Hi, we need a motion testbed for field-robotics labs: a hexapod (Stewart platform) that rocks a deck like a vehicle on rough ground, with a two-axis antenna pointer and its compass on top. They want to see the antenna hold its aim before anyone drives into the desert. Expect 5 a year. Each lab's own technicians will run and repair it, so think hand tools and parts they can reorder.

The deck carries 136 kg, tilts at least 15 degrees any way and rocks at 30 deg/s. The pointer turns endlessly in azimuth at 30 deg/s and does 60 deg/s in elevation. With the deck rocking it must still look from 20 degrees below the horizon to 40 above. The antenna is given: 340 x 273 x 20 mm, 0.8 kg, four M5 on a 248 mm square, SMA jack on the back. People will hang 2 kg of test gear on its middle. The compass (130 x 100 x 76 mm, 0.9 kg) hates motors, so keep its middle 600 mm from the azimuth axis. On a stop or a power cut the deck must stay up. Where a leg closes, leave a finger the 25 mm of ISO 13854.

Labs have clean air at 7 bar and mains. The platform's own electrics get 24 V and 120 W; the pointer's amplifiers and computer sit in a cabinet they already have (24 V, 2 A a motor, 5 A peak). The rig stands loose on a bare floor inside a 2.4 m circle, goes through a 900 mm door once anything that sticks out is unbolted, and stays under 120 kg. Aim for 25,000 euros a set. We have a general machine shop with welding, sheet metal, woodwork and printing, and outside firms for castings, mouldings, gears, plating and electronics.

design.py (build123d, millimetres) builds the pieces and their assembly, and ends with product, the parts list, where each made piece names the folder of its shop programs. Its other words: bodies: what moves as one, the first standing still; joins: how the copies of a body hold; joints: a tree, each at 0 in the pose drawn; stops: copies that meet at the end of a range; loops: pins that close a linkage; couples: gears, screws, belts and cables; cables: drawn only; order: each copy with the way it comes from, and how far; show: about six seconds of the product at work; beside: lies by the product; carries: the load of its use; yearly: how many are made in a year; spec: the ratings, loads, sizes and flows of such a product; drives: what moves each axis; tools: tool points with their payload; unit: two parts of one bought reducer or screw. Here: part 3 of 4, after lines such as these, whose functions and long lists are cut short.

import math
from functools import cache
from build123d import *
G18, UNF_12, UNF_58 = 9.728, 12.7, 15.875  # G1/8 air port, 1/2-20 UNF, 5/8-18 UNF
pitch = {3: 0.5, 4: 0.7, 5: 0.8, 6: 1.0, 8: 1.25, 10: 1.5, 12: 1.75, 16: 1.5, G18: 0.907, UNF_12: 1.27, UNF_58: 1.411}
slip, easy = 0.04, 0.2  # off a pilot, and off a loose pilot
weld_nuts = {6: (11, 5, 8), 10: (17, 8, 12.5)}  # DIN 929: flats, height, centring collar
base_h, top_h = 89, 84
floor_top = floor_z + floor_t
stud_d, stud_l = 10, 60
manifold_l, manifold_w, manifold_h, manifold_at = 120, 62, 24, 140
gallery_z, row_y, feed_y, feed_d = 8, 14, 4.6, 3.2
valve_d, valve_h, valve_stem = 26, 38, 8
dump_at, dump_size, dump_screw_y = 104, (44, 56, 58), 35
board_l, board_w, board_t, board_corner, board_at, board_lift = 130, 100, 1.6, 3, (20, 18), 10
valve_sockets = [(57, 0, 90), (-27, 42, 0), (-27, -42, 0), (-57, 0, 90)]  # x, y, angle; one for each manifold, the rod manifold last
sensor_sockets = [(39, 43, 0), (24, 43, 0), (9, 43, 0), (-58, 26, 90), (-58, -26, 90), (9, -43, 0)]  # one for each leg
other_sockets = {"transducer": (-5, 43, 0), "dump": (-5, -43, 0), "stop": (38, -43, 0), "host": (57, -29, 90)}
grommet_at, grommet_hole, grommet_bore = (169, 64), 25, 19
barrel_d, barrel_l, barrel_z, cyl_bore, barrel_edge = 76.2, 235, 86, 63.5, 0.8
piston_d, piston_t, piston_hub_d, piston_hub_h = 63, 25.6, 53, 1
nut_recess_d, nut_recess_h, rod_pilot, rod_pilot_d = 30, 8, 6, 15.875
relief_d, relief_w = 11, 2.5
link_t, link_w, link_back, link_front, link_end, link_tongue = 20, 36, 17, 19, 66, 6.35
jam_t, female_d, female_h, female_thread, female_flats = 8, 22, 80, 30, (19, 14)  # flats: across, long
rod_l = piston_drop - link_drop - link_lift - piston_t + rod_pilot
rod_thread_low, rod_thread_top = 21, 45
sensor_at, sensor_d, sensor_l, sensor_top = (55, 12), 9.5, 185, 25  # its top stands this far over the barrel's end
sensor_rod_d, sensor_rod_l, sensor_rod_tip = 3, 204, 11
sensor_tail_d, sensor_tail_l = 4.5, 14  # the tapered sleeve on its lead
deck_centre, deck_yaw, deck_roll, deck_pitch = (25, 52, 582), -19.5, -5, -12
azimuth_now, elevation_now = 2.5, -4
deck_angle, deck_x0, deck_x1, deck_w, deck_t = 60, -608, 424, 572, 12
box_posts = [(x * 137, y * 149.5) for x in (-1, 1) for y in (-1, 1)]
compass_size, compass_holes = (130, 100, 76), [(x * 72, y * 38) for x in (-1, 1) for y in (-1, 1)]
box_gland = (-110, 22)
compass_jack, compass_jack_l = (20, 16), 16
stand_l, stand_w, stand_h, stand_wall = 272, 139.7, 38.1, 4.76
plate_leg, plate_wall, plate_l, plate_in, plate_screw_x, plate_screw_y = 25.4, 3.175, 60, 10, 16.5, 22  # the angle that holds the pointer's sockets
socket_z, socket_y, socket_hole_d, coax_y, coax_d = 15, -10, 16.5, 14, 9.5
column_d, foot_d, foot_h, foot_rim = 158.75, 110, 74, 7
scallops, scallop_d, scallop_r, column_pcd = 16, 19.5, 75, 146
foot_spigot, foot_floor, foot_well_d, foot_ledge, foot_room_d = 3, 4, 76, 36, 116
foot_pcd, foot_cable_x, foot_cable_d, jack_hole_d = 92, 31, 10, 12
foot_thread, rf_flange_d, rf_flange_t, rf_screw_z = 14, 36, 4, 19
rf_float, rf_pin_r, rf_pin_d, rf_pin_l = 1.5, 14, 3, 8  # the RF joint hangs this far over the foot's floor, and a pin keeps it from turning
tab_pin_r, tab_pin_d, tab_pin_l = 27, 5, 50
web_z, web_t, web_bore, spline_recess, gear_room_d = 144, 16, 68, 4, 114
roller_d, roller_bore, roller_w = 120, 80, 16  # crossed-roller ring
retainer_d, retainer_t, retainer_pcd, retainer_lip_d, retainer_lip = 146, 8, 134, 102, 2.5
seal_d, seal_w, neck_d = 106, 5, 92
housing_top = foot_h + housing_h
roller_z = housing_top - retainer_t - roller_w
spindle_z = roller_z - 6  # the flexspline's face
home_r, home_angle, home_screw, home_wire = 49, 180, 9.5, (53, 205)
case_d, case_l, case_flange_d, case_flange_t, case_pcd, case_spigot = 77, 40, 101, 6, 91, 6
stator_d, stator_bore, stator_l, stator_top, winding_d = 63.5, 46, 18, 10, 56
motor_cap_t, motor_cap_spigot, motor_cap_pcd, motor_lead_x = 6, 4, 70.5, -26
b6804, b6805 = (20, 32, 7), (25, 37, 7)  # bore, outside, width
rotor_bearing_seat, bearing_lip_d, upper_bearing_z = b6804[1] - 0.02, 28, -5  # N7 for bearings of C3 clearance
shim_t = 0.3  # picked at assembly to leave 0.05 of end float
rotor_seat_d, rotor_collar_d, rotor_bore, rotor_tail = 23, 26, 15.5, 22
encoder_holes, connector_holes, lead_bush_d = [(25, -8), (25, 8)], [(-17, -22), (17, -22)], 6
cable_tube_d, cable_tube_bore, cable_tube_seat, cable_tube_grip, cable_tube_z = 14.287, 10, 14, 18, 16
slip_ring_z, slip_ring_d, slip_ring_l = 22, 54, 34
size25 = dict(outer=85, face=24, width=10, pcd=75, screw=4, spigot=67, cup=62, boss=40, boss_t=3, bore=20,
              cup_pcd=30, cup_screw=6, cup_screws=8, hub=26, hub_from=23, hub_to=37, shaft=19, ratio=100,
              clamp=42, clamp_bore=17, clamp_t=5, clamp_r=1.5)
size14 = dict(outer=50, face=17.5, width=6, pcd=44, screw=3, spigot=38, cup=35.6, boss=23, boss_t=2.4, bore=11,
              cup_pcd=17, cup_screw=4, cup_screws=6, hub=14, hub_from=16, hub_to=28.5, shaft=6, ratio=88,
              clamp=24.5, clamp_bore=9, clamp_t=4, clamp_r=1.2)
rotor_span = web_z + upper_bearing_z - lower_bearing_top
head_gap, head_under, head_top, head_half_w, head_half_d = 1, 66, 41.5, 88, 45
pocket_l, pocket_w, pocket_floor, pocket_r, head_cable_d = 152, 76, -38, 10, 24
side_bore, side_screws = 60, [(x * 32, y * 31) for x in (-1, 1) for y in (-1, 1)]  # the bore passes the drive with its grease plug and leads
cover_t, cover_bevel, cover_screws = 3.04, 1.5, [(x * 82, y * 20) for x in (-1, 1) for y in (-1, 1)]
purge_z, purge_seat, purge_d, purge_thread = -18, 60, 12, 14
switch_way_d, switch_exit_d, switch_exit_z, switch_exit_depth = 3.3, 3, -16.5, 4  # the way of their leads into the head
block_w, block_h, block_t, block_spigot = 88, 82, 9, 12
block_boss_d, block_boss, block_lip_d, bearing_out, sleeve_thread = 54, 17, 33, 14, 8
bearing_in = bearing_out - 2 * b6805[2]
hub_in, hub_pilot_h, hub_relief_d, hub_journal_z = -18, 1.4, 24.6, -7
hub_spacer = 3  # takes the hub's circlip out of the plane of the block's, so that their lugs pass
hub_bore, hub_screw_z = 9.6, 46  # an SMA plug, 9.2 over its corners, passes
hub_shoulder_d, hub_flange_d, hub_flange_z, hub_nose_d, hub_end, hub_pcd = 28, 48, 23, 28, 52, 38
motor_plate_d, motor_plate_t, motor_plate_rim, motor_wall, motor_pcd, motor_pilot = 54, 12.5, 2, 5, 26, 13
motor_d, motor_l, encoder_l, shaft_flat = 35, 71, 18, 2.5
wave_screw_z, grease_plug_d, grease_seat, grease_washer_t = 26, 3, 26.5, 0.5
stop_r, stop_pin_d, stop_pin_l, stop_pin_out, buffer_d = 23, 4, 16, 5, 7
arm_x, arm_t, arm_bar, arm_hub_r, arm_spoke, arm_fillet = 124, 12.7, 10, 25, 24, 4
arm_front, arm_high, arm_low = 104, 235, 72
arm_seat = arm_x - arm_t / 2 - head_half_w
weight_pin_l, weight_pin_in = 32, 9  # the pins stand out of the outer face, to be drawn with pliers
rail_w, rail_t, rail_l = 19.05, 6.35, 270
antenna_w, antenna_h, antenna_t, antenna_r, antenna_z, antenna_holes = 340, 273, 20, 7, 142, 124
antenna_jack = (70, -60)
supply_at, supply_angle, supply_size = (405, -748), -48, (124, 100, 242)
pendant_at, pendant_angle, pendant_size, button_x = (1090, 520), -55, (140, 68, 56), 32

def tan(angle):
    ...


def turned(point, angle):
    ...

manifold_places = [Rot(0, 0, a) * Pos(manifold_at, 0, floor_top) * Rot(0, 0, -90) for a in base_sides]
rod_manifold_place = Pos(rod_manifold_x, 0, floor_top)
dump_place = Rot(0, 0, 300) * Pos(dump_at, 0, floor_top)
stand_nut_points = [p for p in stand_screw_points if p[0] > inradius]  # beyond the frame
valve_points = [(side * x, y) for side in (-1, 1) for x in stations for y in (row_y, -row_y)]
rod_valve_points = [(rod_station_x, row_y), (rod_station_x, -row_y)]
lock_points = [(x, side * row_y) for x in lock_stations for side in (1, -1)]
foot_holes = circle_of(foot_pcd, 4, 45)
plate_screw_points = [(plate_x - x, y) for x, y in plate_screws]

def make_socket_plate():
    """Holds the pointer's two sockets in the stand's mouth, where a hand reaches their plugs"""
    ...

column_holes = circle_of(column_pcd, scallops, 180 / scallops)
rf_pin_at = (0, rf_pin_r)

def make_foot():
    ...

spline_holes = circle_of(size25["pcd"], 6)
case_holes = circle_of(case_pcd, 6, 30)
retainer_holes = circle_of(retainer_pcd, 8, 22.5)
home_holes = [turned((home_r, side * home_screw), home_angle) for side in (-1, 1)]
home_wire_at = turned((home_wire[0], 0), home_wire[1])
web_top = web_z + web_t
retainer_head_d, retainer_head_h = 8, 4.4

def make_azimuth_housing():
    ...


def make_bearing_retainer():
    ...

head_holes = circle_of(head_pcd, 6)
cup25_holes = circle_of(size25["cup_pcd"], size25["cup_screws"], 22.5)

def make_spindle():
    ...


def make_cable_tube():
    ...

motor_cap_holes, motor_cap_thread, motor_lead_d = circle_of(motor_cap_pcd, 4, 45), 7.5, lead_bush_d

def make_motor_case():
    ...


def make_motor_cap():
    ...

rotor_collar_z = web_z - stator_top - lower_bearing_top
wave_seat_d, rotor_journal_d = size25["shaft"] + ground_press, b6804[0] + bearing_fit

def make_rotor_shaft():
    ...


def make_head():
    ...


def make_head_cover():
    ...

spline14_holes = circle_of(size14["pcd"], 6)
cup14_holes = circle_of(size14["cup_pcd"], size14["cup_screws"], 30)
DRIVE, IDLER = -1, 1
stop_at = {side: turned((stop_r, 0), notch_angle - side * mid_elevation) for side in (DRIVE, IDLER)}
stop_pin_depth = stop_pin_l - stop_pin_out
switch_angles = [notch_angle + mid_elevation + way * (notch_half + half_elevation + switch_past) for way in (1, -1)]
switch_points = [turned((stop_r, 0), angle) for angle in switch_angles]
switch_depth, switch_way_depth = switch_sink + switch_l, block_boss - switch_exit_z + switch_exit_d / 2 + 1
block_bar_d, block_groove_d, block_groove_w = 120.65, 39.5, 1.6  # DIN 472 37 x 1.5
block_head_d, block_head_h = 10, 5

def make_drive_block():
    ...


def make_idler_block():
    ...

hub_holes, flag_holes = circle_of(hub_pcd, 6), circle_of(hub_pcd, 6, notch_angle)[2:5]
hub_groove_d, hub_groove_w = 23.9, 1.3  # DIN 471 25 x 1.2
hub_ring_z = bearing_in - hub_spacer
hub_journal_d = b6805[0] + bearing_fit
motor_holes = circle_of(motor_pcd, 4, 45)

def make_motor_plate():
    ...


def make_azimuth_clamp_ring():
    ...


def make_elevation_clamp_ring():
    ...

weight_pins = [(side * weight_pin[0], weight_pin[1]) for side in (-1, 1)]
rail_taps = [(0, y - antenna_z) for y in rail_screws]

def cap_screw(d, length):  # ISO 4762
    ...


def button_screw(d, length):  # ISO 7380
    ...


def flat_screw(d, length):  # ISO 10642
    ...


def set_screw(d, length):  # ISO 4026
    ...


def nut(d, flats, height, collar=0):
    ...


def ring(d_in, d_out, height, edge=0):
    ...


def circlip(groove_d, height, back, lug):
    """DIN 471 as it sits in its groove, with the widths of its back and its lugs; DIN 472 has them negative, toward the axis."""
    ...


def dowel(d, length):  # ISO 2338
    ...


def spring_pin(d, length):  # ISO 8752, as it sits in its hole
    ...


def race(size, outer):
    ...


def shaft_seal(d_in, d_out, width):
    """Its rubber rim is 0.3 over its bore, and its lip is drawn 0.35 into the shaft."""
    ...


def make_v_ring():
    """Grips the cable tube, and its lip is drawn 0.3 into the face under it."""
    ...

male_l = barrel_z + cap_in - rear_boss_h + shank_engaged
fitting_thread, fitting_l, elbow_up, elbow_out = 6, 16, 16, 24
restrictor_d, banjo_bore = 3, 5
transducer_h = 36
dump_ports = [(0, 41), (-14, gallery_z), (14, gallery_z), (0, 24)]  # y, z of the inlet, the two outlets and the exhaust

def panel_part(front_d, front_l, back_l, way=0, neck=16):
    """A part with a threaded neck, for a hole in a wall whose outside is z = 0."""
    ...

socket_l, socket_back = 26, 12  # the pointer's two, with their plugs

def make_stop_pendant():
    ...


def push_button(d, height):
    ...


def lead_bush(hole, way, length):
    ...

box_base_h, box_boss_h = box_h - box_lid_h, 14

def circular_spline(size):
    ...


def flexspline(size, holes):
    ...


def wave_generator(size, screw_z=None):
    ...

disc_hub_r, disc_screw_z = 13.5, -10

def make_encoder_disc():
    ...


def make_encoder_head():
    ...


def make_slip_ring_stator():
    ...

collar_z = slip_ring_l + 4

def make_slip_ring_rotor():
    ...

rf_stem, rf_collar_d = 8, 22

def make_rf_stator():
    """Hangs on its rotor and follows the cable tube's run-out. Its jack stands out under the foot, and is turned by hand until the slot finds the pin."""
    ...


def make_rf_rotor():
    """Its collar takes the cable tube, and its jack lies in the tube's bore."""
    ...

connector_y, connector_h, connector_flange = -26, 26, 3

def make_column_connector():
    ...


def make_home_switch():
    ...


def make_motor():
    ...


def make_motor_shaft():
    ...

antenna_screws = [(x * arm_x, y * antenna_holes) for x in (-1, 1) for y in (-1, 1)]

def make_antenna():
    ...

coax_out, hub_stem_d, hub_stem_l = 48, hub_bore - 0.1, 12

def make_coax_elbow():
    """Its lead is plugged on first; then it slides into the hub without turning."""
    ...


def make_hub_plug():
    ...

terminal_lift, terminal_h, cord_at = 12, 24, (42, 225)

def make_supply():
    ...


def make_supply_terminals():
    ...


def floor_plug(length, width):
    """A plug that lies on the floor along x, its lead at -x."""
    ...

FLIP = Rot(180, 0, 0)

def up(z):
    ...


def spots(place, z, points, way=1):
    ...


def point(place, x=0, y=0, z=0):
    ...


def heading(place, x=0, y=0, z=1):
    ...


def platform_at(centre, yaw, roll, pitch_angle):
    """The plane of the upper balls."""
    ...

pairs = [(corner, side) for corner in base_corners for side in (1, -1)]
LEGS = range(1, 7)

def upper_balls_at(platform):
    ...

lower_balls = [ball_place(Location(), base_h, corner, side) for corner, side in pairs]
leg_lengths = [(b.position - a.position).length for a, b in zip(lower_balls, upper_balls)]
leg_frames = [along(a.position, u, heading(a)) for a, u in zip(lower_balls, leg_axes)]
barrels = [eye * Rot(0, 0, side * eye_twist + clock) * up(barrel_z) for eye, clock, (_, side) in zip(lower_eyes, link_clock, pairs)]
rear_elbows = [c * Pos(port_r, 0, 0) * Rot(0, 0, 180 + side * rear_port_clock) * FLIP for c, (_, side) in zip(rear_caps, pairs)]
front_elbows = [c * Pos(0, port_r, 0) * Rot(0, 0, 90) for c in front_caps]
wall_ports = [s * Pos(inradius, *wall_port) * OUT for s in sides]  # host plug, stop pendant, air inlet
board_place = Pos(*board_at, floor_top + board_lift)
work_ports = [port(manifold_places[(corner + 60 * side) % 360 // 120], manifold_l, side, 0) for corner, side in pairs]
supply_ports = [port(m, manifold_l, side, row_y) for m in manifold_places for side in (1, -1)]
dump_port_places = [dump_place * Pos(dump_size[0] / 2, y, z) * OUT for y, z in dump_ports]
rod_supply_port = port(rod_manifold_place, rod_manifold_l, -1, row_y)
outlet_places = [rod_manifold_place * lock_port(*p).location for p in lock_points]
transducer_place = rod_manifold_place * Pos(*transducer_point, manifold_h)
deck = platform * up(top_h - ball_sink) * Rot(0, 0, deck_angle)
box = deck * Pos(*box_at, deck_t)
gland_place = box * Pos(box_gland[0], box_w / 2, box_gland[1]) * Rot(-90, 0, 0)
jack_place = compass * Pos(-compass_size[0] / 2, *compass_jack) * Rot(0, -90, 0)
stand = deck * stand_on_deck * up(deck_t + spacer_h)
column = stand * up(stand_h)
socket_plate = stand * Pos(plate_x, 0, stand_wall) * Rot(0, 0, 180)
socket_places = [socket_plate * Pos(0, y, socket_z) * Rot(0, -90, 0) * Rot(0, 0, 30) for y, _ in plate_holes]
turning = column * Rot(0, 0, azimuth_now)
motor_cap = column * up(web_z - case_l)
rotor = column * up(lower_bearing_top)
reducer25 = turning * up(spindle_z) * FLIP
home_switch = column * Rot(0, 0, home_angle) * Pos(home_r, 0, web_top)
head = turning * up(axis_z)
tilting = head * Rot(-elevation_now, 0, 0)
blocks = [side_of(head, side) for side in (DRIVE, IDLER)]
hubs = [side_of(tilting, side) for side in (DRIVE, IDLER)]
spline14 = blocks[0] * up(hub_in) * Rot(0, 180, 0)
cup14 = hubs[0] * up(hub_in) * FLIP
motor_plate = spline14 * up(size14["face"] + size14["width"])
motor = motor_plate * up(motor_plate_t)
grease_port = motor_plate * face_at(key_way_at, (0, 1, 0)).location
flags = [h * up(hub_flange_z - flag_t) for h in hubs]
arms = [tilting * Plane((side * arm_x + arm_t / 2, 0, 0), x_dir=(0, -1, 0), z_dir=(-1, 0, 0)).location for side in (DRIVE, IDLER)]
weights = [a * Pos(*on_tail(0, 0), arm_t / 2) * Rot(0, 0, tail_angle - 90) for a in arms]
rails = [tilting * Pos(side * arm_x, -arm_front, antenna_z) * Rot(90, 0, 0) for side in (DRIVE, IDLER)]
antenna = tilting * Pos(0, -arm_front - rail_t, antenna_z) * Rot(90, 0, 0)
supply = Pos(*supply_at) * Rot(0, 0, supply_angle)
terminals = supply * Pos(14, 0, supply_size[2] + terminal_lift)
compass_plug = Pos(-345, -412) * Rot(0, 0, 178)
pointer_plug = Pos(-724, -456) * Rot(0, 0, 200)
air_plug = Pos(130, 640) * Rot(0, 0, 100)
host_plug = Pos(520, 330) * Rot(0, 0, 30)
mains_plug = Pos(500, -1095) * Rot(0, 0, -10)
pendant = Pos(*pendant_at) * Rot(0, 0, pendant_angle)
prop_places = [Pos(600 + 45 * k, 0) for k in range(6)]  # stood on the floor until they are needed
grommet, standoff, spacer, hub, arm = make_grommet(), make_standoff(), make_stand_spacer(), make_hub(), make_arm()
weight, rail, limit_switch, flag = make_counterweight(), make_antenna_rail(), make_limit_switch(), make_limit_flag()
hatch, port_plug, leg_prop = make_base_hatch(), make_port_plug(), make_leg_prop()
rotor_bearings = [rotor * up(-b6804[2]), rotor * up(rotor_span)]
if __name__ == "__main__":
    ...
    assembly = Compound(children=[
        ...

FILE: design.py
        *[p * ring(6.4, 18, 1.6) for p in spots(deck, 0, stand_nut_points, -1)],  # Stand washer
        *[p * nut(6, 10, 5.2, 1.8) for p in spots(deck, -1.6, stand_nut_points, -1)],  # Stand nut
        *[p * cap_screw(6, 16) for p in spots(column, -stand_wall, foot_holes, -1)],  # Foot screw
        socket_plate * make_socket_plate(),  # Socket plate-1
        *[p * flat_screw(4, 8) for p in spots(stand, 0, plate_screw_points, -1)],  # Socket plate screw
        socket_places[0] * panel_part(18, socket_l, socket_back),  # Pointer socket-1
        socket_places[0] * up(-plate_wall) * FLIP * nut(16, 19, 4),  # Socket nut-1
        socket_places[1] * panel_part(14, socket_l, socket_back, neck=coax_d),  # Coax socket-1
        socket_places[1] * up(-plate_wall) * FLIP * nut(coax_d, 13, 3),  # Coax nut-1

        column * make_foot(),  # Foot-1
        *[p * cap_screw(5, 16) for p in spots(column, foot_h - foot_rim, column_holes, -1)],  # Column screw
        column * Pos(foot_cable_x, 0) * lead_bush(foot_cable_d, 6.5, foot_floor),  # Foot bush-1
        motor_cap * Pos(0, tab_pin_r, motor_cap_spigot - tab_pin_l) * dowel(tab_pin_d, tab_pin_l),  # Tab pin-1
        motor_cap * up(-motor_cap_t) * make_column_connector(),  # Column connector-1
        *[p * cap_screw(3, 12) for p in spots(motor_cap, -motor_cap_t - connector_flange, connector_holes, -1)],  # Connector screw
        column * up(foot_floor) * make_rf_stator(),  # RF joint stator-1
        turning * up(foot_floor) * make_rf_rotor(),  # RF joint rotor-1
        column * Pos(*rf_pin_at) * dowel(rf_pin_d, rf_pin_l),  # RF joint pin-1
        turning * Pos(-cable_tube_d / 2 - 4, 0, rf_screw_z) * Rot(0, -90, 0) * set_screw(3, 4),  # RF collar screw-1
        column * up(slip_ring_z) * make_slip_ring_stator(),  # Slip ring stator-1
        turning * up(slip_ring_z) * make_slip_ring_rotor(),  # Slip ring rotor-1
        turning * Pos(-cable_tube_d / 2 - 8, 0, slip_ring_z + collar_z) * Rot(0, -90, 0) * set_screw(4, 8),  # Slip ring screw-1
        column * make_azimuth_housing(),  # Azimuth housing-1
        column * up(roller_z) * race((roller_bore, roller_d, roller_w), True),  # Roller outer ring-1
        turning * up(roller_z) * race((roller_bore, roller_d, roller_w), False),  # Roller inner ring-1
        column * up(housing_top - retainer_t) * make_bearing_retainer(),  # Bearing retainer-1
        *[p * cap_screw(4, 12) for p in spots(column, housing_top - retainer_head_h, retainer_holes)],  # Retainer screw
        column * up(housing_top - retainer_t + retainer_lip) * shaft_seal(neck_d, seal_d, seal_w),  # Azimuth seal-1
        turning * up(spindle_z) * make_spindle(),  # Spindle-1
        turning * Pos(0, home_r, roller_z - 17) * dowel(3, 16),  # Home pin-1
        home_switch * make_home_switch(),  # Home switch-1
        *[p * cap_screw(3, 12) for p in spots(column, web_top + 5, home_holes)],  # Home switch screw
        turning * up(cable_tube_z) * make_cable_tube(),  # Cable tube-1
        turning * up(spindle_z - size25["hub_from"]) * make_v_ring(),  # Tube seal-1
        column * up(spindle_z) * FLIP * circular_spline(size25),  # Azimuth circular spline-1
        *[p * cap_screw(4, 20) for p in spots(column, spindle_z - size25["face"], spline_holes)],  # Azimuth spline screw
        reducer25 * flexspline(size25, cup25_holes),  # Azimuth flexspline-1
        reducer25 * up(size25["boss_t"]) * make_azimuth_clamp_ring(),  # Azimuth clamp ring-1
        *[p * cap_screw(6, 20) for p in spots(reducer25, size25["boss_t"] + size25["clamp_t"], cup25_holes)],  # Azimuth cup screw
        reducer25 * wave_generator(size25),  # Azimuth wave generator-1
        column * up(web_z) * make_motor_case(),  # Motor case-1
        *[p * cap_screw(4, 14) for p in spots(column, web_z - case_flange_t, case_holes, -1)],  # Motor case screw
        motor_cap * make_motor_cap(),  # Motor cap-1
        *[p * lead_bush(lead_bush_d, 3.5, 10) for p in (motor_cap * Pos(motor_lead_x, 0, -motor_cap_t), column * Pos(*home_wire_at, web_z))],  # Lead bush
        *[p * cap_screw(3, 12) for p in spots(motor_cap, -motor_cap_t, motor_cap_holes, -1)],  # Motor cap screw
        column * up(web_z - stator_top - stator_l) * ring(stator_bore, stator_d - slip, stator_l, 0.4),  # Azimuth stator-1
        rotor * up(rotor_collar_z - stator_l) * ring(rotor_seat_d, stator_bore - 0.8, stator_l, 0.4),  # Azimuth armature-1
        rotor * make_rotor_shaft(),  # Rotor shaft-1
        *[p * race(b6804, True) for p in rotor_bearings],  # Rotor bearing outer
        *[p * race(b6804, False) for p in rotor_bearings],  # Rotor bearing inner
        rotor * up(rotor_span + b6804[2]) * ring(bearing_lip_d, b6804[1] - easy, shim_t),  # Bearing shim-1
        motor_cap * up(-motor_cap_t) * make_encoder_disc(),  # Encoder disc-1
        motor_cap * Pos(-rotor_journal_d / 2 - 4, 0, disc_screw_z - motor_cap_t) * Rot(0, -90, 0) * set_screw(3, 4),  # Encoder disc screw-1
        motor_cap * up(-motor_cap_t) * make_encoder_head(),  # Encoder head-1
        *[p * cap_screw(3, 20) for p in spots(motor_cap, -motor_cap_t - 13, encoder_holes, -1)],  # Encoder screw

        head * make_head(),  # Head-1
        *[p * cap_screw(5, 45) for p in spots(head, pocket_floor, head_holes)],  # Head screw
        head * Pos(0, -purge_seat, purge_z) * Rot(90, 0, 0) * cap_screw(6, 12),  # Purge screw-1
        head * up(head_top) * make_head_cover(),  # Head cover-1
        *[p * flat_screw(3, 10) for p in spots(head, head_top + cover_t, cover_screws)],  # Cover screw
        *[p * limit_switch for p in spots(blocks[0], block_boss - switch_depth, switch_points)],  # Limit switch
        blocks[0] * make_drive_block(),  # Drive block-1
        blocks[1] * make_idler_block(),  # Idler block-1
        *[p * cap_screw(5, 14) for b in blocks for p in spots(b, block_t - block_head_h, side_screws)],  # Block screw
        *[b * up(bearing_in + k * b6805[2]) * race(b6805, True) for b in blocks for k in (1, 0)],  # Hub bearing outer
        *[h * up(bearing_in + k * b6805[2]) * race(b6805, False) for h in hubs for k in (1, 0)],  # Hub bearing inner
        *[b * up(bearing_in - 1.5) * circlip(block_groove_d, 1.5, -3.6, -5.4) for b in blocks],  # Block circlip
        *[h * up(hub_ring_z) * ring(hub_journal_d + slip, hub_shoulder_d, hub_spacer) for h in hubs],  # Hub spacer
        *[h * up(hub_ring_z - 1.2) * circlip(hub_groove_d, 1.2, 3, 4.4) for h in hubs],  # Hub circlip
        *[h * hub for h in hubs],  # Hub
        spline14 * circular_spline(size14),  # Elevation circular spline-1
        cup14 * flexspline(size14, cup14_holes),  # Elevation flexspline-1
        cup14 * up(size14["boss_t"]) * make_elevation_clamp_ring(),  # Elevation clamp ring-1
        *[p * cap_screw(4, 14) for p in spots(cup14, size14["boss_t"] + size14["clamp_t"], cup14_holes)],  # Elevation cup screw
        spline14 * wave_generator(size14, wave_screw_z),  # Elevation wave generator-1
        spline14 * Pos(0, shaft_flat + 4, wave_screw_z) * Rot(-90, 0, 0) * set_screw(3, 4),  # Wave generator screw-1
        motor_plate * make_motor_plate(),  # Motor plate-1
        *[p * cap_screw(3, 25) for p in spots(motor_plate, motor_plate_t, spline14_holes)],  # Motor plate screw
        grease_port * ring(3.2, 7, grease_washer_t),  # Grease plug washer-1
        grease_port * up(grease_washer_t) * button_screw(grease_plug_d, 6),  # Grease plug-1
        motor * make_motor(),  # Elevation motor-1
        motor * make_motor_shaft(),  # Elevation motor shaft-1
        *[p * flat_screw(3, 10) for p in spots(motor, -motor_wall, motor_holes, -1)],  # Motor screw
        *[f * flag for f in flags],  # Limit flag
        *[p * flat_screw(3, 10) for f in flags for p in spots(f, 0, flag_holes, -1)],  # Flag screw
        *[b * Pos(*stop_at[side], block_boss - stop_pin_depth) * dowel(stop_pin_d, stop_pin_l) for b, side in zip(blocks, (DRIVE, IDLER))],  # Stop pin
        blocks[0] * Pos(*stop_at[DRIVE], block_boss) * ring(stop_pin_d - 0.3, buffer_d, stop_pin_out, 0.3),  # Buffer-1
        *[a * arm for a in arms],  # Arm
        *[p * button_screw(4, 18) for h in hubs for p in spots(h, arm_seat + arm_t, hub_holes)],  # Arm screw
        *[w * weight for w in weights],  # Counterweight
        *[p * spring_pin(4, weight_pin_l) for w, side in zip(weights, (DRIVE, IDLER)) for p in spots(w, side * weight_pin_in, weight_pins, -side)],  # Weight pin
        *[r * rail for r in rails],  # Antenna rail
        *[p * cap_screw(4, 16) for r in rails for p in spots(r, -arm_bar, rail_taps, -1)],  # Rail screw
        antenna * make_antenna(),  # Antenna-1
        *[p * flat_screw(5, 14) for p in spots(antenna, -rail_t, antenna_screws, -1)],  # Antenna screw
        hubs[0] * up(hub_end) * make_hub_plug(),  # Hub plug-1
        hubs[1] * up(hub_end) * make_coax_elbow(),  # Coax elbow-1
        *[h * Pos(0, hub_stem_d / 2 + 8, hub_screw_z) * Rot(-90, 0, 0) * set_screw(4, 8) for h in hubs],  # Hub screw

        supply * make_supply(),  # Power supply-1
        terminals * make_supply_terminals(),  # Supply terminals-1
        compass_plug * floor_plug(76, 16),  # Compass plug-1
        pointer_plug * floor_plug(50, 20),  # Pointer plug-1
        host_plug * floor_plug(45, 16),  # Host plug-1
        air_plug * floor_plug(55, 22),  # Air coupling-1
        mains_plug * floor_plug(45, 24),  # Mains plug-1
        pendant * make_stop_pendant(),  # Stop pendant-1
        pendant * Pos(button_x, 0, pendant_size[2]) * push_button(40, 32),  # Stop button-1
        pendant * Pos(-button_x, 0, pendant_size[2]) * push_button(29, 12),  # Reset button-1
        *[p * leg_prop for p in prop_places],  # Leg prop
    ])

# ================================================================ cables and hoses
def cable(d, finish, *corners, radius=None):
    """Runs from corner to corner, each (body, point), and rounds every corner as far as its neighbours allow."""
    points = [Vector(*p) for _, p in corners]
    ways = [(b - a).normalized() for a, b in zip(points, points[1:])]
    spans = [(b - a).length for a, b in zip(points, points[1:])]
    turns = [0, *[max(tan(u.get_angle(v) / 2), 0.001) for u, v in zip(ways, ways[1:])], 0]
    through = [[corners[0][0], points[0], ways[0]]]
    for k in range(1, len(points) - 1):
        reach = turns[k] * min(radius or 300, spans[k - 1] / (turns[k - 1] + turns[k]), spans[k] / (turns[k] + turns[k + 1]))
        for p, way in ((points[k] - ways[k - 1] * reach, ways[k - 1]), (points[k] + ways[k] * reach, ways[k])):
            if (p - through[-1][1]).length > 1 and (p - points[-1]).length > 1:
                through.append([corners[k][0], p, way])
    through.append([corners[-1][0], points[-1], ways[-1]])
    return {"d": d, "finish": finish, "through": through}


def via(body, place, *points):
    return [(body, point(place, *p)) for p in points]


def fixed(*points):
    return [("base", Vector(*p)) for p in points]


def mouth(place, out):
    return via("base", place, (0, 0, fitting_l - 1), (0, 0, fitting_l + out))


def level(p, z):
    return ("base", Vector(p.X, p.Y, z))


def on_board(socket, offset=0, row=0):
    return point(board_place * Pos(*socket[:2]) * Rot(0, 0, socket[2]), offset, row, board_t)


def coil_leads(top, pins):
    """A solenoid's two flying leads: +24 V, and the way back to its low-side output."""
    starts = [point(top, side * 1.5) for side in (-1, 1)]
    return [cable(1.3, finish, ("base", start), level(start, loom_z), level(end, loom_z), ("base", end), radius=6)
            for finish, start, end in zip(("red plastic", "black plastic"), starts, pins)]


loom_z, rod_line_z, pin_pitch = 80, 74, 2.54
AIR, CAP_AIR, ROD_AIR, LEAD = "#cfcac4 plastic", "black plastic", "clear", "black rubber"
# Each cap hose makes a loop of 265 mm over the lid, and keeps a radius of 24 while its elbow moves between 57 and 127 from the grommet.
# A rod hose has 400 mm over the lid for a way of 355 at most, and a sensor's lead 230 for 195. But for the rod hoses' bows they lie alike on all legs
cap_loop = ((166, 66, 132), (112, 74, 176), (114, 14, 192))  # about a corner of the base
rod_hose_bows = (60, 110, 70, 120, 50, 120)  # out from the front elbow, leg by leg
cables = []
for i, ((corner, side), bow) in enumerate(zip(pairs, rod_hose_bows)):
    leg, nook = f"barrel {i + 1}", Rot(0, 0, corner)
    hole = nook * Pos(grommet_at[0], side * grommet_at[1], base_h)
    cap_way, rod_way, lead_way = point(hole, -3, -4 * side), point(hole, -1, 5 * side), point(hole, 6, 0)
    outlet = point(outlet_places[(2, 4, 1, 0, 5, 3)[i]], elbow_out - 1, 0, elbow_up)
    cables += [
        cable(8, CAP_AIR, mouth(work_ports[i], 0)[0], level(cap_way, floor_top + gallery_z), level(cap_way, base_h - 10), level(cap_way, base_h),
              *via("base", nook, *[(x, side * y, z) for x, y, z in cap_loop]), *via(leg, rear_elbows[i], (elbow_out + 55, 0, elbow_up), (elbow_out - 1, 0, elbow_up))),
        cable(6, ROD_AIR, ("base", outlet), level(outlet, rod_line_z), level(rod_way, rod_line_z), level(rod_way, base_h + 5), level(rod_way, base_h + 30),
              *via("base", nook, (105, side * 100, 160)), *via(leg, leg_frames[i], (-70 - bow, 0, 215)),
              *via(leg, front_elbows[i], (elbow_out + bow, 0, -50), (elbow_out + bow, 0, elbow_up), (elbow_out - 1, 0, elbow_up))),
        cable(3, LEAD, ("base", on_board(sensor_sockets[i])), level(on_board(sensor_sockets[i]), loom_z), level(lead_way, loom_z), level(lead_way, base_h), level(lead_way, base_h + 25),
              *via("base", nook, (135, side * 95, 130)), *via(leg, barrels[i], (10, 115, 60), (48, 45, 10), (*sensor_at, 35), (*sensor_at, barrel_l + sensor_top - sensor_l - sensor_tail_l)))]
cables += [
    cable(8, AIR, *via("base", wall_ports[2], (0, 0, -8), (0, 0, -40)), *mouth(dump_port_places[0], 34)[::-1]),
    cable(8, AIR, *mouth(dump_port_places[2], 40), *mouth(supply_ports[0], 45)[::-1]),
    cable(8, AIR, *mouth(dump_port_places[1], 40), *mouth(supply_ports[5], 45)[::-1]),
    cable(8, AIR, *mouth(supply_ports[1], 55), *mouth(supply_ports[2], 55)[::-1]),
    cable(8, AIR, *mouth(supply_ports[3], 80), *mouth(rod_supply_port, 32)[::-1])]
for manifold, points, socket in zip((*manifold_places, rod_manifold_place), (*[valve_points] * 3, rod_valve_points + lock_points), valve_sockets):
    for k, top in enumerate(spots(manifold, manifold_h + valve_h, points)):
        cables += coil_leads(top, [on_board(socket, pin_pitch * (k - 3.5), pin_pitch * row) for row in (-0.5, 0.5)])
cables += [
    *coil_leads(dump_place * up(dump_size[2]), [on_board(other_sockets["dump"], pin_pitch * pin) for pin in (0.5, -0.5)]),
    cable(3, LEAD, *via("base", transducer_place, (0, 0, transducer_h), (0, 0, transducer_h + 10)), level(on_board(other_sockets["transducer"]), loom_z + 3), ("base", on_board(other_sockets["transducer"])))]
for wall_place, name, inward in zip(wall_ports, ("host", "stop"), (44, 56)):
    end = on_board(other_sockets[name])
    cables.append(cable(4, LEAD, *via("base", wall_place, (0, 0, -14), (0, 0, -26)), level(point(wall_place, 0, 0, -inward), loom_z), level(end, loom_z), ("base", end)))

# supply hose, and the leads of power, host and stop pendant on the floor
cables += [
    cable(7, LEAD, *via("base", wall_ports[1], (0, 0, 24), (0, 0, 75)), *fixed((-215, 245, 4), (-110, 275, 4), (700, 745, 4), (900, 790, 4)),
          *via("base", pendant, *[(-pendant_size[0] / 2 - out, 0, pendant_size[2] / 3) for out in (70, 20)])),
    cable(14, AIR, *via("base", wall_ports[2], (0, 0, 24), (0, 0, 110)), *fixed((10, -440, 45), (190, -470, 95), (310, -400, 130), (362, -250, 180), (335, -80, 205), (255, 80, 172), (185, 330, 125), (150, 520, 11)), *via("base", air_plug, (-40, 0, 11), (0, 0, 11))),
    cable(5, LEAD, *via("base", terminals, (0, 14, terminal_h), (0, 14, terminal_h + 28), (-10, 85, terminal_h + 20), (-30, 100, 3 - supply_size[2] - terminal_lift)), *fixed((400, -300, 3), (360, 110, 3)), *via("base", wall_ports[0], (0, -3, 80), (0, -3, 24))),
    cable(5, "grey plastic", *via("base", host_plug, (0, 0, 8), (-50, 0, 8)), *fixed((370, 170, 3)), *via("base", wall_ports[0], (0, 3, 80), (0, 3, 24))),
    cable(4, "grey plastic", *via("base", terminals, (-12, -16, 18), (-45, -40, 18)), *fixed((305, -790, 235), (270, -790, 105), (180, -770, 80), (150, -715, 2), (40, -719, 2), (-210, -720, 2), (-270, -440, 2)), *via("base", compass_plug, (-30, 4, 6), (0, 4, 6))),
    cable(8, LEAD, *via("base", supply, (70, *cord_at), (100, *cord_at)), *fixed((492, -850, 150), (446, -950, 95), (370, -960, 4), (400, -1070, 4)), *via("base", mains_plug, (-40, 0, 12), (0, 0, 12)))]

# compass leads
for finish, y, drop in (("red plastic", 1.6, [(-530, -285, 535), (-476, -339, 447), (-393, -436, 332), (-402, -425, 205), (-420, -440, 70), (-330, -450, 2), (-140, -350, 2), (-190, -320, 2)]),
                        ("grey plastic", -1.6, [(-551, -262, 500), (-517, -291, 352), (-453, -366, 230), (-412, -385, 70), (-440, -230, 2), (-350, -150, 2), (-270, -330, 2)])):
    cables.append(cable(3, finish, *via("deck", jack_place, (0, y, compass_jack_l), (0, y, -box_gland[0] - y - compass_size[0] / 2)), *via("deck", box, (box_gland[0] + y, 100, box_gland[1])),
                        *via("deck", gland_place, (y, 0, 50)), *via("deck", deck, (deck_x0 - 25, 120 - 10 * y, deck_t + 20)), *fixed(*drop), *via("base", compass_plug, (-25, y - 3, 9), (0, y - 3, 9))))

# pointer: two cables to the sockets in the stand, and their leads on into the foot
for d, y, socket in zip((8, 5), (0, -9), socket_places):
    cables.append(cable(d, "#2c2c2c rubber", *via("deck", socket, (0, 0, socket_l), (0, 0, socket_l + 30)), *via("deck", deck, (deck_x1 - 50, -190 + y, deck_t + 36), (deck_x1 + 60, -225 + y, deck_t + 25)),
                        *fixed((500 + y, 260, 600), (400 + y, 20, 380), (320 + y, -200, 235), (170 + y, -420, 150), (25, -480 + y, 70), (-130, -320 + y, d / 2 + 1), (-500, -372 + y, d / 2 + 1)), *via("base", pointer_plug, (-60, y / 2, 8), (0, y / 2, 8))))
lead_z, connector_z = stand_wall + socket_z - stand_h, web_z - case_l - motor_cap_t - connector_h
service_loop = [(*turned((51, 0), angle), 47) for angle in (50, 105, 160, 210)]  # lets the foot be drawn off by 150 mm and unplugged
cables += [
    cable(2.5, "#b08050 plastic", *via("deck", socket_places[1], (0, 0, -socket_back), (0, 0, -50)), *via("deck", column, (0, 0, lead_z), (0, 0, -rf_stem)), radius=10),
    cable(6, LEAD, *via("deck", socket_places[0], (0, 0, -socket_back), (0, 0, -30)), *via("deck", column, (foot_cable_x, 0, lead_z), (foot_cable_x, 0, 4), (33, 0, 47), *service_loop,
          (-30, -48, 56), (0, -52, connector_z + 4), (0, connector_y - 4, connector_z + 4))),
    # slip ring, encoder, motor and home switch end in the column's connector
    cable(4, LEAD, *via("deck", column, (22, -10, slip_ring_z + slip_ring_l), (22, -10, 68), (28, connector_y, 82), (13, connector_y, 82))),
    cable(2.5, LEAD, *via("deck", column, (29, -2, 92), (40, -2, 92), (36, connector_y, 88), (13, connector_y, 88))),
    cable(3.4, "red plastic", *via("deck", column, (motor_lead_x, 0, web_z - stator_top - stator_l), (motor_lead_x, 0, 80), (-30, connector_y, 80), (-13, connector_y, 80))),
    cable(2, LEAD, *via("deck", column, (-home_r - 3, -4.5, web_top + 12), (*home_wire_at, web_top + 12), (*home_wire_at, 88), (-13, connector_y, 88))),
    # above the slip ring: the coax, with slack in the head to draw out either plug; two cores of 0.5 mm2 for the motor; six screened ones for encoder and switches
    cable(2.5, "#b08050 plastic", *via("head", turning, (0, 0, cable_tube_z + 8), (0, 0, 50), (-3, 0, 62)), *via("head", head, (-3, 0, -28), (22, -28, -28), (22, -28, 28), (58, 0, 28), (58, 0, 0)),
          *via("antenna", hubs[1], (0, 0, hub_in), (0, 0, hub_end - hub_stem_l)), radius=9),
    *[cable(3.4, finish, *via("head", turning, (11, 0, slip_ring_z + slip_ring_l + 8), (11, 0, z), (1, y, z + 10)), *via("head", head, (1, y, -60), (1, y, -rise), (x, 29, -rise), (x, 29, 0), (x, 16, 0)), radius=11)
      for finish, y, z, rise, x in (("red plastic", 2, 73, 24, 38), (LEAD, -2, 68, 29, 46))],
    *[cable(1.5, LEAD, *via("head", blocks[0] * Rot(0, 0, angle), (stop_r, 0, block_boss - switch_depth), (stop_r, 0, switch_exit_z), (34, 0, switch_exit_z)),
            *via("head", head, (-50, side * 34, -14), (52, side * 34, -14), (52, side * 15, -5)), radius=5) for angle, side in zip(switch_angles, (1, -1))],
    cable(4, "#c8c8c8 plastic", *via("antenna", hubs[1], (0, 16, coax_out + hub_end), (0, 44, coax_out + hub_end)),
          *via("antenna", tilting, (145, -50, 50), (95, -55, 72), (antenna_jack[0], -62, antenna_z + antenna_jack[1]), (antenna_jack[0], 12 - arm_front - rail_t, antenna_z + antenna_jack[1])))]


aim = heading(tilting, 0, -1, 0)


def rocked(centre, yaw, roll, pitch_angle):
    """Joint values that put the deck there, while the antenna keeps its aim."""
    there = platform_at(centre, yaw, roll, pitch_angle)
    move = {f"leg {i + 1}": round((b.position - lower_balls[i].position).length - leg_lengths[i], 1) for i, b in enumerate(upper_balls_at(there))}
    x, y, z = (aim.dot(heading(there, *axis)) for axis in ((1, 0, 0), (0, 1, 0), (0, 0, 1)))
    return {**move, "azimuth": round(math.degrees(math.atan2(x, -y)) - azimuth_now, 1), "elevation": round(math.degrees(math.asin(z)) - elevation_now, 1)}


show = [{"move": rocked((0, 0, 580), -5, 12, 0), "seconds": 1.2}, {"move": rocked((-10, 0, 580), 4, 0, 12), "seconds": 1.2},
        {"move": rocked((0, 0, 580), 0, -13, 0), "seconds": 1.2}, {"move": {**rocked((0, 0, 640), 0, 0, 0), "azimuth": 20, "elevation": 56}, "seconds": 2},
        {"move": rocked(deck_centre, deck_yaw, deck_roll, deck_pitch), "seconds": 2}]


# ================================================================ pieces
def made(name, material, finish, **more):
    return {name: {"folder": name.lower().replace(" ", "_"), "material": material, "finish": finish, **more}}


def bought(what, material, finish, grams=None, *threads, **more):
    return {"bought": what, "material": material, "finish": finish, **({"grams": grams} if grams else {}), **({"threads": list(threads)} if threads else {}), **more}


def thread(male, d, start, end, fine=None):
    start, end = [p if isinstance(p, tuple) else (0, 0, p) for p in (start, end)]
    return {"male": male, "d": d, "pitch": fine or pitch[d], "from": list(start), "to": list(end)}


def inserts(d, points, z0, z1):
    return [thread(False, d, (x, y, z0), (x, y, z1)) for x, y in points]


STEEL, ALU, STAINLESS, NBR = "mild steel S235", "aluminium 6061-T6", "stainless steel 303", "rubber NBR"
BLACK, GREY, BROWN, BRIGHT, SATIN = "#111413 paint", "#8b8d92 paint", "#5c524c paint", "aluminium", "anodised aluminium"
air_thread = thread(True, G18, 0, -fitting_thread)
panel_thread = thread(True, 16, 0, -12)
LOWER_JOINT, UPPER_JOINT = [f"PTFE-lined rod end ball joint, {end}, with high-misalignment spacers for M10" for end in ("male 5/8-18", "female 1/2-20")]
POT, ROLLER = "linear potentiometer, body 9.5 x 185, 160 mm travel, 5 kohm", "crossed-roller bearing 80 x 120 x 16, sealed on both sides"
PENDANT = "emergency stop pendant, latching mushroom with 2 break contacts 24 V 5 A, and reset button"
GEAR25, GEAR14 = "strain wave reducer, component set size 25, 100:1", "strain wave reducer, component set size 14, 88:1"
TORQUER, MOTOR = "frameless brushed DC torque motor 63.5 x 18, 24 V 2 A, 0.2 N m", "brushed DC motor 35 x 71, 24 V 2 A, 0.09 N m, with 100-line encoder"
SLIP_RING, RF_JOINT, ENCODER = "through-bore slip ring, 12 circuits of 5 A", "coaxial RF rotary joint, 50 ohm, SMA, with a slotted flange", "incremental kit encoder, 100 lines, 20 mm bore, 5 V"
BOX, SUPPLY = "polycarbonate enclosure 295 x 320 x 118", "enclosed power supply 24 V 5 A, with mains fuse and earthed case"


def poppet(orifice):
    return bought(f"2/2 balanced poppet solenoid valve, normally closed, tight both ways, with manual override, manifold mount with its O-rings, {orifice} mm orifice, 24 V 2 W", "brass C360", "nickel", 85, thread(True, 8, 0, -valve_stem))


standard = {
    "ISO10642 M5x16": ["Post screw"], "ISO7380 M5x10": ["Lid screw"], "ISO4017 M12x90": ["Outrigger bolt"],
    "ISO7089 M12": ["Outrigger washer"], "ISO7040 M12": ["Outrigger nut"], "ISO4762 M10x60": ["Lower stud", "Upper stud"], "ISO4762 M5x30": ["Manifold screw"],
    "ISO4762 M5x12": ["Dump valve screw"], "ISO4762 M3x6": ["Board screw"], "ISO4762 M4x25": ["Bracket screw"], "ISO4026 M4x10": ["Sensor set screw"], "ISO4032 M3": ["Sensor nut"],
    "ISO7380 M4x14": ["Link screw"], "ISO7089 M6": ["Deck washer"], "ISO7380 M6x25": ["Deck screw"], "ISO4762 M4x20": ["Box lid screw", "Azimuth spline screw"],
    "ISO7380 M4x25": ["Box screw"], "ISO7089 M4": ["Box washer"], "ISO10511 M4": ["Box nut"], "ISO4762 M4x12": ["Compass screw", "Retainer screw"], "GLAND M12": ["Box gland"],
    "ISO4762 M6x55": ["Stand screw"], "ISO10642 M4x8": ["Socket plate screw"], "ISO7040 M6": ["Stand nut"], "ISO4762 M6x16": ["Foot screw"], "ISO4762 M5x16": ["Column screw"],
    "ISO2338 5x50": ["Tab pin"], "ISO2338 3x8": ["RF joint pin"], "ISO4026 M4x8": ["Slip ring screw", "Hub screw"], "ISO4026 M3x4": ["Encoder disc screw", "Wave generator screw", "RF collar screw"], "ISO2338 3x16": ["Home pin"],
    "ISO4762 M3x12": ["Home switch screw", "Motor cap screw", "Connector screw"], "ISO4762 M6x20": ["Azimuth cup screw"], "ISO4762 M4x14": ["Motor case screw", "Elevation cup screw"],
    "BEARING 6804": ["Rotor bearing outer", "Rotor bearing inner"], "ISO4762 M3x20": ["Encoder screw"], "ISO4762 M5x45": ["Head screw"],
    "ISO4762 M6x12": ["Purge screw"], "ISO10642 M3x10": ["Cover screw", "Motor screw", "Flag screw"], "ISO4762 M3x25": ["Motor plate screw"],
    "ISO4762 M5x14": ["Block screw"], "BEARING 6805": ["Hub bearing outer", "Hub bearing inner"],
    "ISO7380 M3x6": ["Grease plug"], "NYLON M3": ["Grease plug washer"], "ISO7380 M4x18": ["Arm screw"], "ISO4762 M4x16": ["Rail screw"],
    "ISO10642 M5x14": ["Antenna screw"], "ORING 63x3": ["Cap seal"], "ORING 15.5x1.5": ["Pilot seal"]}
bright_screws = ("Column screw", "Purge screw", "Cover screw", "Block screw", "Arm screw", "Rail screw", "Antenna screw", "Hub screw", "Bracket screw", "Link screw",
                 "Sensor set screw", "Deck screw", "Box screw", "Box washer", "Box nut", "Box lid screw", "Compass screw", "Flag screw")

pieces = {
    **made("Base floor", STEEL, BLACK), **made("Base wall", STEEL, BLACK), **made("Base lid", STEEL, BROWN), **made("Base hatch", STEEL, BROWN),
    **made("Base seat", STEEL, BLACK), **made("Top seat", STEEL, GREY),
    **made("Top plate", STEEL, GREY), **made("Top wall", STEEL, GREY), **made("Lid post", ALU, BRIGHT),
    **made("Outrigger", STEEL, BLACK), **made("Outrigger end", STEEL, BLACK), **made("Bolt sleeve", STEEL, BLACK),
    **made("Valve manifold", ALU, BRIGHT), **made("Rod manifold", ALU, BRIGHT), **made("Valve board", "FR4", "green"),
    **made("Barrel", ALU, SATIN), **made("Rear cap", ALU, BRIGHT), **made("Front cap", ALU, BRIGHT), **made("Rod bush", "phosphor bronze", "bronze"),
    **made("Piston", ALU, BRIGHT, threads=[thread(False, UNF_12, nut_recess_h, piston_t - rod_pilot)]),
    **made("Piston rod", STAINLESS, "chrome", threads=[thread(True, UNF_12, -relief_w, -rod_thread_low), thread(True, UNF_12, rod_l + relief_w, rod_l + rod_thread_top)]),
    **made("Leg prop", ALU, BRIGHT), **made("Sensor bracket", ALU, BRIGHT), **made("Rod link", ALU, BRIGHT, threads=[thread(False, UNF_12, 0, link_t)]),
    **made("Deck", "plywood", "birch"), **made("Stand", ALU, BRIGHT), **made("Stand spacer", ALU, BRIGHT), **made("Socket plate", ALU, "black anodised aluminium"),
    **made("Foot", ALU, BRIGHT), **made("Azimuth housing", ALU, BRIGHT), **made("Bearing retainer", ALU, BRIGHT), **made("Spindle", ALU, BRIGHT),
    **made("Cable tube", STAINLESS, "stainless steel"), **made("Motor case", ALU, BRIGHT), **made("Motor cap", ALU, BRIGHT), **made("Rotor shaft", STAINLESS, "stainless steel"),
    **made("Head", ALU, BRIGHT), **made("Head cover", "aluminium 5052-H32", BRIGHT), **made("Drive block", ALU, BRIGHT), **made("Idler block", ALU, BRIGHT),
    **made("Hub", STAINLESS, "stainless steel"), **made("Motor plate", ALU, BRIGHT), **made("Limit flag", "stainless steel 304", "stainless steel"),
    **made("Arm", ALU, BRIGHT), **made("Counterweight", "stainless steel 304", "stainless steel"), **made("Antenna rail", ALU, BRIGHT),
    **made("Azimuth clamp ring", "steel C45", "blackened steel"), **made("Elevation clamp ring", "steel C45", "blackened steel"),
    **{name: {"bought": size, **({"finish": "stainless steel"} if name in bright_screws else {})} for size, names in standard.items() for name in names},
    "Grommet": bought("rubber grommet for a 25 mm hole", "rubber EPDM", "black rubber"),
    "Lead bush": bought("rubber sleeve grommet for a 6 mm hole", "rubber EPDM", "black rubber"),
    "Foot bush": bought("rubber sleeve grommet for a 10 mm hole", "rubber EPDM", "black rubber"),
    "Stand washer": bought("large washer ISO 7093 M6", STEEL, "zinc steel"),
    "Weld nut": bought("weld nut DIN 929 M10", STEEL, BLACK, None, thread(False, stud_d, 0, weld_nuts[stud_d][1])),
    "Deck nut": bought("weld nut DIN 929 M6", STEEL, GREY, None, thread(False, 6, 0, weld_nuts[6][1])),
    "Tube plug": bought("domed rubber tube plug 63.5", "rubber EPDM", "black rubber"),
    "Pivot bolt": bought("round-head socket bolt M12x90", "bolt steel 23MnB4", "zinc steel", None, thread(True, 12, -50, -90)),
    "Fine fill valve": poppet(1.6), "Coarse fill valve": poppet(3.2), "Fine vent valve": poppet(1.4), "Coarse vent valve": poppet(4), "Rod side valve": poppet(3.2), "Rod lock valve": poppet(4),
    "Dump valve": bought("3/2 soft-start and dump solenoid valve G1/8, 24 V 3 W", ALU, "black plastic", 280,
                         *[thread(False, G18, (dump_size[0] / 2, y, z), (dump_size[0] / 2 - 9, y, z)) for y, z in dump_ports]),
    "Hose fitting": bought("push-in fitting G1/8 x 8, internal hexagon", "brass C360", "nickel", None, air_thread),
    "Rod line fitting": bought("push-in banjo elbow G1/8 x 6, hexagon socket", "brass C360", "nickel", None, air_thread),
    "Rear elbow": bought(f"push-in banjo elbow G1/8 x 8, hexagon socket, {restrictor_d} mm restrictor", "brass C360", "brass", None, air_thread),
    "Front elbow": bought(f"push-in banjo elbow G1/8 x 6, hexagon socket, {restrictor_d} mm restrictor", "brass C360", "nickel", None, air_thread),
    "Silencer": bought("sintered silencer G1/8, hexagon socket", "sintered bronze", "bronze", None, air_thread),
    "Port plug": bought("blanking plug G1/8", "brass C360", "nickel", None, air_thread),
    "Pressure transducer": bought("pressure transducer 10 bar, G1/8, 5 V", "stainless steel 304", "stainless steel", 50, air_thread),
    "Board standoff": bought("hexagon standoff M3 x 10, male and female", "brass C360", "brass", None, thread(True, 3, 0, -5), thread(False, 3, board_lift, 3)),
    "Host socket": bought("circular panel connector M16, 8 poles, 5 A, with its plug", "brass C360", "nickel", 35, panel_thread),
    "Pendant socket": bought("circular panel connector M16, 5 poles, 5 A, with its plug", "brass C360", "nickel", 35, panel_thread),
    "Stop pendant": bought(PENDANT, "PC", "yellow plastic", 260), "Stop button": bought(PENDANT, "PA6", "red plastic", 30), "Reset button": bought(PENDANT, "PA6", "blue plastic", 15),
    "Air inlet": bought("bulkhead hose fitting M16", "brass C360", "brass", None, panel_thread),
    "Panel nut": bought("panel nut M16 x 1.5", "brass C360", "nickel", None, thread(False, 16, 0, 4)),
    "Lower ball": bought(LOWER_JOINT, "bearing steel 100Cr6", "chrome"), "Upper ball": bought(UPPER_JOINT, "bearing steel 100Cr6", "chrome"),
    "Lower joint": bought(LOWER_JOINT, "steel C45", "zinc steel", None, thread(True, UNF_58, male_l, 60)),
    "Upper joint": bought(UPPER_JOINT, "steel C45", "zinc steel", None, thread(False, UNF_12, female_h, female_h - female_thread)),
    "Lower jam nut": bought("jam nut 5/8-18 UNF", "steel C45", "zinc steel", None, thread(False, UNF_58, 0, jam_t)),
    "Link shim": bought("shim rings DIN 988 13 x 19, pack of about 1 mm, picked at assembly", "spring steel", "steel"),
    "Piston nut": bought("jam nut 1/2-20 UNF", "steel C45", "zinc steel", None, thread(False, UNF_12, 0, jam_t)),
    "Retaining ring": bought("internal circlip DIN 472 68 x 2.5", "spring steel", "blackened steel", flexible=True),
    "Block circlip": bought("internal circlip DIN 472 37 x 1.5", "spring steel", "blackened steel", flexible=True),
    "Hub circlip": bought("external circlip DIN 471 25 x 1.2", "spring steel", "blackened steel", flexible=True),
    "Rod seal": bought("U-cup rod seal 5/8 x 7/8", NBR, "black rubber"), "Rod wiper": bought("rod wiper 5/8 x 7/8", "TPU", "black rubber"),
    "Piston seal": bought("U-cup piston seal 2-1/8 x 2-1/2", NBR, "black rubber"),
    "Wear band": bought("split wear band 63.5 x 6 x 1.5", "PTFE", "brown plastic", flexible=True),
    "Bumper": bought("bumper ring 53 x 61 x 4", "TPU", "black rubber"),
    "Sensor head": bought(POT, ALU, "black plastic", 28), "Sensor rod": bought(POT, STAINLESS, "stainless steel", 11, thread(True, sensor_rod_d, sensor_rod_tip, -5)),
    "Guide rod": bought("hardened and ground shaft 8 x 264, tapped M4 at one end", "stainless steel 420", "stainless steel", None, thread(False, 4, 0, -10)),
    "Guide bush": bought("sintered bush 8 x 12 x 30", "sintered bronze", "bronze"),
    "Box": bought(BOX, "PC", "#e4e3e8 plastic", None, *inserts(4, box_posts, box_base_h, box_base_h - 10), *inserts(4, compass_holes, box_boss_h, box_boss_h - 10)),
    "Gland nut": bought("lock nut for a cable gland M12 x 1.5", "PA6", "grey plastic", None, thread(False, 12, 0, 4, fine=1.5)),
    "Box lid": bought("lid of the " + BOX, "PC", "#e4e3e8 plastic"),
    "Compass": bought("gyro-stabilised compass with inclinometers, 24 V 4 W", ALU, "black paint", 900,
                      thread(False, 8, (-compass_size[0] / 2, *compass_jack), (10 - compass_size[0] / 2, *compass_jack))),
    "Compass connector": bought("circular screw-in connector M8, 6 poles", "PA6", "black plastic", 6, thread(True, 8, 0, -8)),
    "Pointer socket": bought("circular panel connector M16, 19 poles of 3 A, with its plug", "brass C360", "black plastic", 45, panel_thread),
    "Socket nut": bought("panel nut M16 x 1.5", "brass C360", "nickel", None, thread(False, 16, 0, 4)),
    "Coax socket": bought("TNC bulkhead jack, 50 ohm, 3/8-32, with its plug", "brass C360", "nickel", 25, thread(True, coax_d, 0, -socket_back, fine=0.794)),
    "Coax nut": bought("panel nut 3/8-32", "brass C360", "nickel", None, thread(False, coax_d, 0, 3, fine=0.794)),
    "Column connector": bought("keyed flange connector, 16 poles of 5 A, with its plug", "PA6", "black plastic", 12),
    "RF joint stator": bought(RF_JOINT, "brass C360", "brass", 40),
    "RF joint rotor": bought(RF_JOINT, "brass C360", "brass", 18, thread(False, 3, *[(-d / 2, 0, rf_screw_z - foot_floor) for d in (rf_collar_d, cable_tube_d)])),
    "Slip ring stator": bought(SLIP_RING, ALU, "black plastic", 140),
    "Slip ring rotor": bought(SLIP_RING, ALU, BRIGHT, 50, thread(False, 4, (-15, 0, collar_z), (-cable_tube_d / 2, 0, collar_z))),
    "Roller outer ring": bought(ROLLER, "bearing steel 100Cr6", "steel", 390), "Roller inner ring": bought(ROLLER, "bearing steel 100Cr6", "steel", 310),
    "Azimuth seal": bought("rotary lip seal 92 x 106 x 5", NBR, "black rubber"), "Tube seal": bought("V-ring V-14A", NBR, "black rubber"),
    "Home switch": bought("sealed slotted optical switch, 5 V", "PC", "black plastic", 4),
    "Limit switch": bought("fixed-focus reflective optical sensor, sealed barrel 4 x 15, range 3 mm, 5 V", STAINLESS, "stainless steel", 2),
    "Azimuth circular spline": bought(GEAR25, "ductile iron", "steel", 170), "Azimuth flexspline": bought(GEAR25, "alloy steel 42CrMo4", "steel", 70),
    "Azimuth wave generator": bought(GEAR25, "steel C45", "steel", 180),
    "Elevation circular spline": bought(GEAR14, "ductile iron", "steel", 42), "Elevation flexspline": bought(GEAR14, "alloy steel 42CrMo4", "steel", 16),
    "Elevation wave generator": bought(GEAR14, "steel C45", "steel", 36, thread(False, 3, (0, size14["hub"] / 2, wave_screw_z), (0, size14["shaft"] / 2, wave_screw_z))),
    "Azimuth stator": bought(TORQUER, STEEL, "steel", 190), "Azimuth armature": bought(TORQUER, "copper", "copper", 160),
    "Encoder disc": bought(ENCODER, ALU, BRIGHT, 9, thread(False, 3, (-disc_hub_r, 0, disc_screw_z), (-b6804[0] / 2, 0, disc_screw_z))), "Encoder head": bought(ENCODER, "PC", "black plastic", 8),
    "Elevation motor": bought(MOTOR, STEEL, "black paint", 340, *inserts(3, motor_holes, 0, 6)), "Elevation motor shaft": bought(MOTOR, "steel C45", "steel", 7),
    "Bearing shim": bought("shim ring 28 x 32 x 0.3", "spring steel", "steel"), "Hub spacer": bought("inner ring spacer 25 x 28 x 3", "steel C45", "steel"),
    "Stop pin": bought("hardened dowel pin ISO 8734 4 x 16", "bearing steel 100Cr6", "steel"),
    "Buffer": bought("polyurethane sleeve 4 x 7 x 5", "TPU", "black rubber"),
    "Weight pin": bought("slotted spring pin ISO 8752 4 x 32", "spring steel", "steel"),
    "Antenna": bought("planar antenna 340 x 273 x 20, 16 dB, 50 ohm", "ASA", "#e6e7f0 plastic", 800, *inserts(5, antenna_screws, 0, 9)),
    "Coax elbow": bought("coaxial feed-through elbow, SMA, plain 9.5 mm stem", "brass C360", "nickel", 30),
    "Hub plug": bought("domed blanking plug, plain 9.5 mm stem", ALU, BRIGHT),
    "Power supply": bought(SUPPLY, ALU, "#8a8478 paint", 3500), "Supply terminals": bought(SUPPLY, "PA6", "#8fa8d0 plastic", 30),
    "Compass plug": bought("in-line connector, 6 poles", "PA6", "white plastic", 20), "Pointer plug": bought("in-line connector, 19 poles and coax", "PA6", "black plastic", 40),
    "Host plug": bought("D-sub plug, 9 poles", "PA6", "grey plastic", 20), "Air coupling": bought("quick coupling for air hose", "brass C360", "brass", 60),
    "Mains plug": bought("mains plug with earth pin", "PVC", "black plastic", 30)}


# ================================================================ bodies, joins and order
def every(name, count, first=1):
    return [f"{name}-{k}" for k in range(first, first + count)]


def nth(i, *names):
    return [f"{name}-{i}" for name in names]


def pair(i, name):
    return every(name, 2, 2 * i - 1)


bodies = {"base": ["Base floor-1"]}
for i in LEGS:
    bodies[f"barrel {i}"] = nth(i, "Barrel", "Lower joint", "Lower jam nut", "Rear cap", "Front cap", "Rod bush", "Rod seal", "Rod wiper", "Rear elbow", "Front elbow",
                                "Sensor bracket", "Sensor head", "Guide bush") + pair(i, "Sensor set screw") + pair(i, "Retaining ring") + pair(i, "Cap seal") + pair(i, "Bracket screw")
    bodies[f"rod {i}"] = nth(i, "Piston", "Wear band", "Pilot seal", "Piston nut", "Piston rod", "Rod link", "Link shim", "Sensor rod", "Guide rod", "Link screw", "Upper joint") + [
        *pair(i, "Piston seal"), *pair(i, "Bumper"), *pair(i, "Sensor nut")]
bodies["deck"] = [
    *nth(1, "Top plate", "Deck", "Box", "Box lid", "Compass", "Compass connector", "Box gland", "Gland nut", "Stand", "Socket plate", "Pointer socket", "Socket nut", "Coax socket", "Coax nut",
         "Foot", "Foot bush", "Tab pin", "Column connector", "RF joint pin", "RF joint stator", "Slip ring stator", "Azimuth housing",
         "Roller outer ring", "Bearing retainer", "Azimuth seal", "Home switch", "Azimuth circular spline", "Motor case", "Motor cap", "Bearing shim", "Azimuth stator", "Encoder head"),
    *every("Weld nut", 6, 7),
    *[copy for name, count in {"Top wall": 3, "Top seat": 3, "Upper ball": 6, "Upper stud": 6, "Deck washer": 6, "Deck screw": 6, "Deck nut": 8, "Box lid screw": 4, "Box screw": 4, "Box washer": 4, "Box nut": 4, "Compass screw": 4,
                               "Stand spacer": 2, "Stand screw": 4, "Stand washer": 2, "Stand nut": 2, "Socket plate screw": 2, "Connector screw": 2, "Foot screw": 4, "Column screw": scallops, "Retainer screw": 8,
                               "Home switch screw": 2, "Azimuth spline screw": 6, "Motor case screw": 6, "Motor cap screw": 4, "Rotor bearing outer": 2, "Encoder screw": 2, "Lead bush": 2}.items() for copy in every(name, count)]]
bodies["azimuth rotor"] = nth(1, "Rotor shaft", "Azimuth armature", "Azimuth wave generator", "Encoder disc", "Encoder disc screw") + every("Rotor bearing inner", 2)
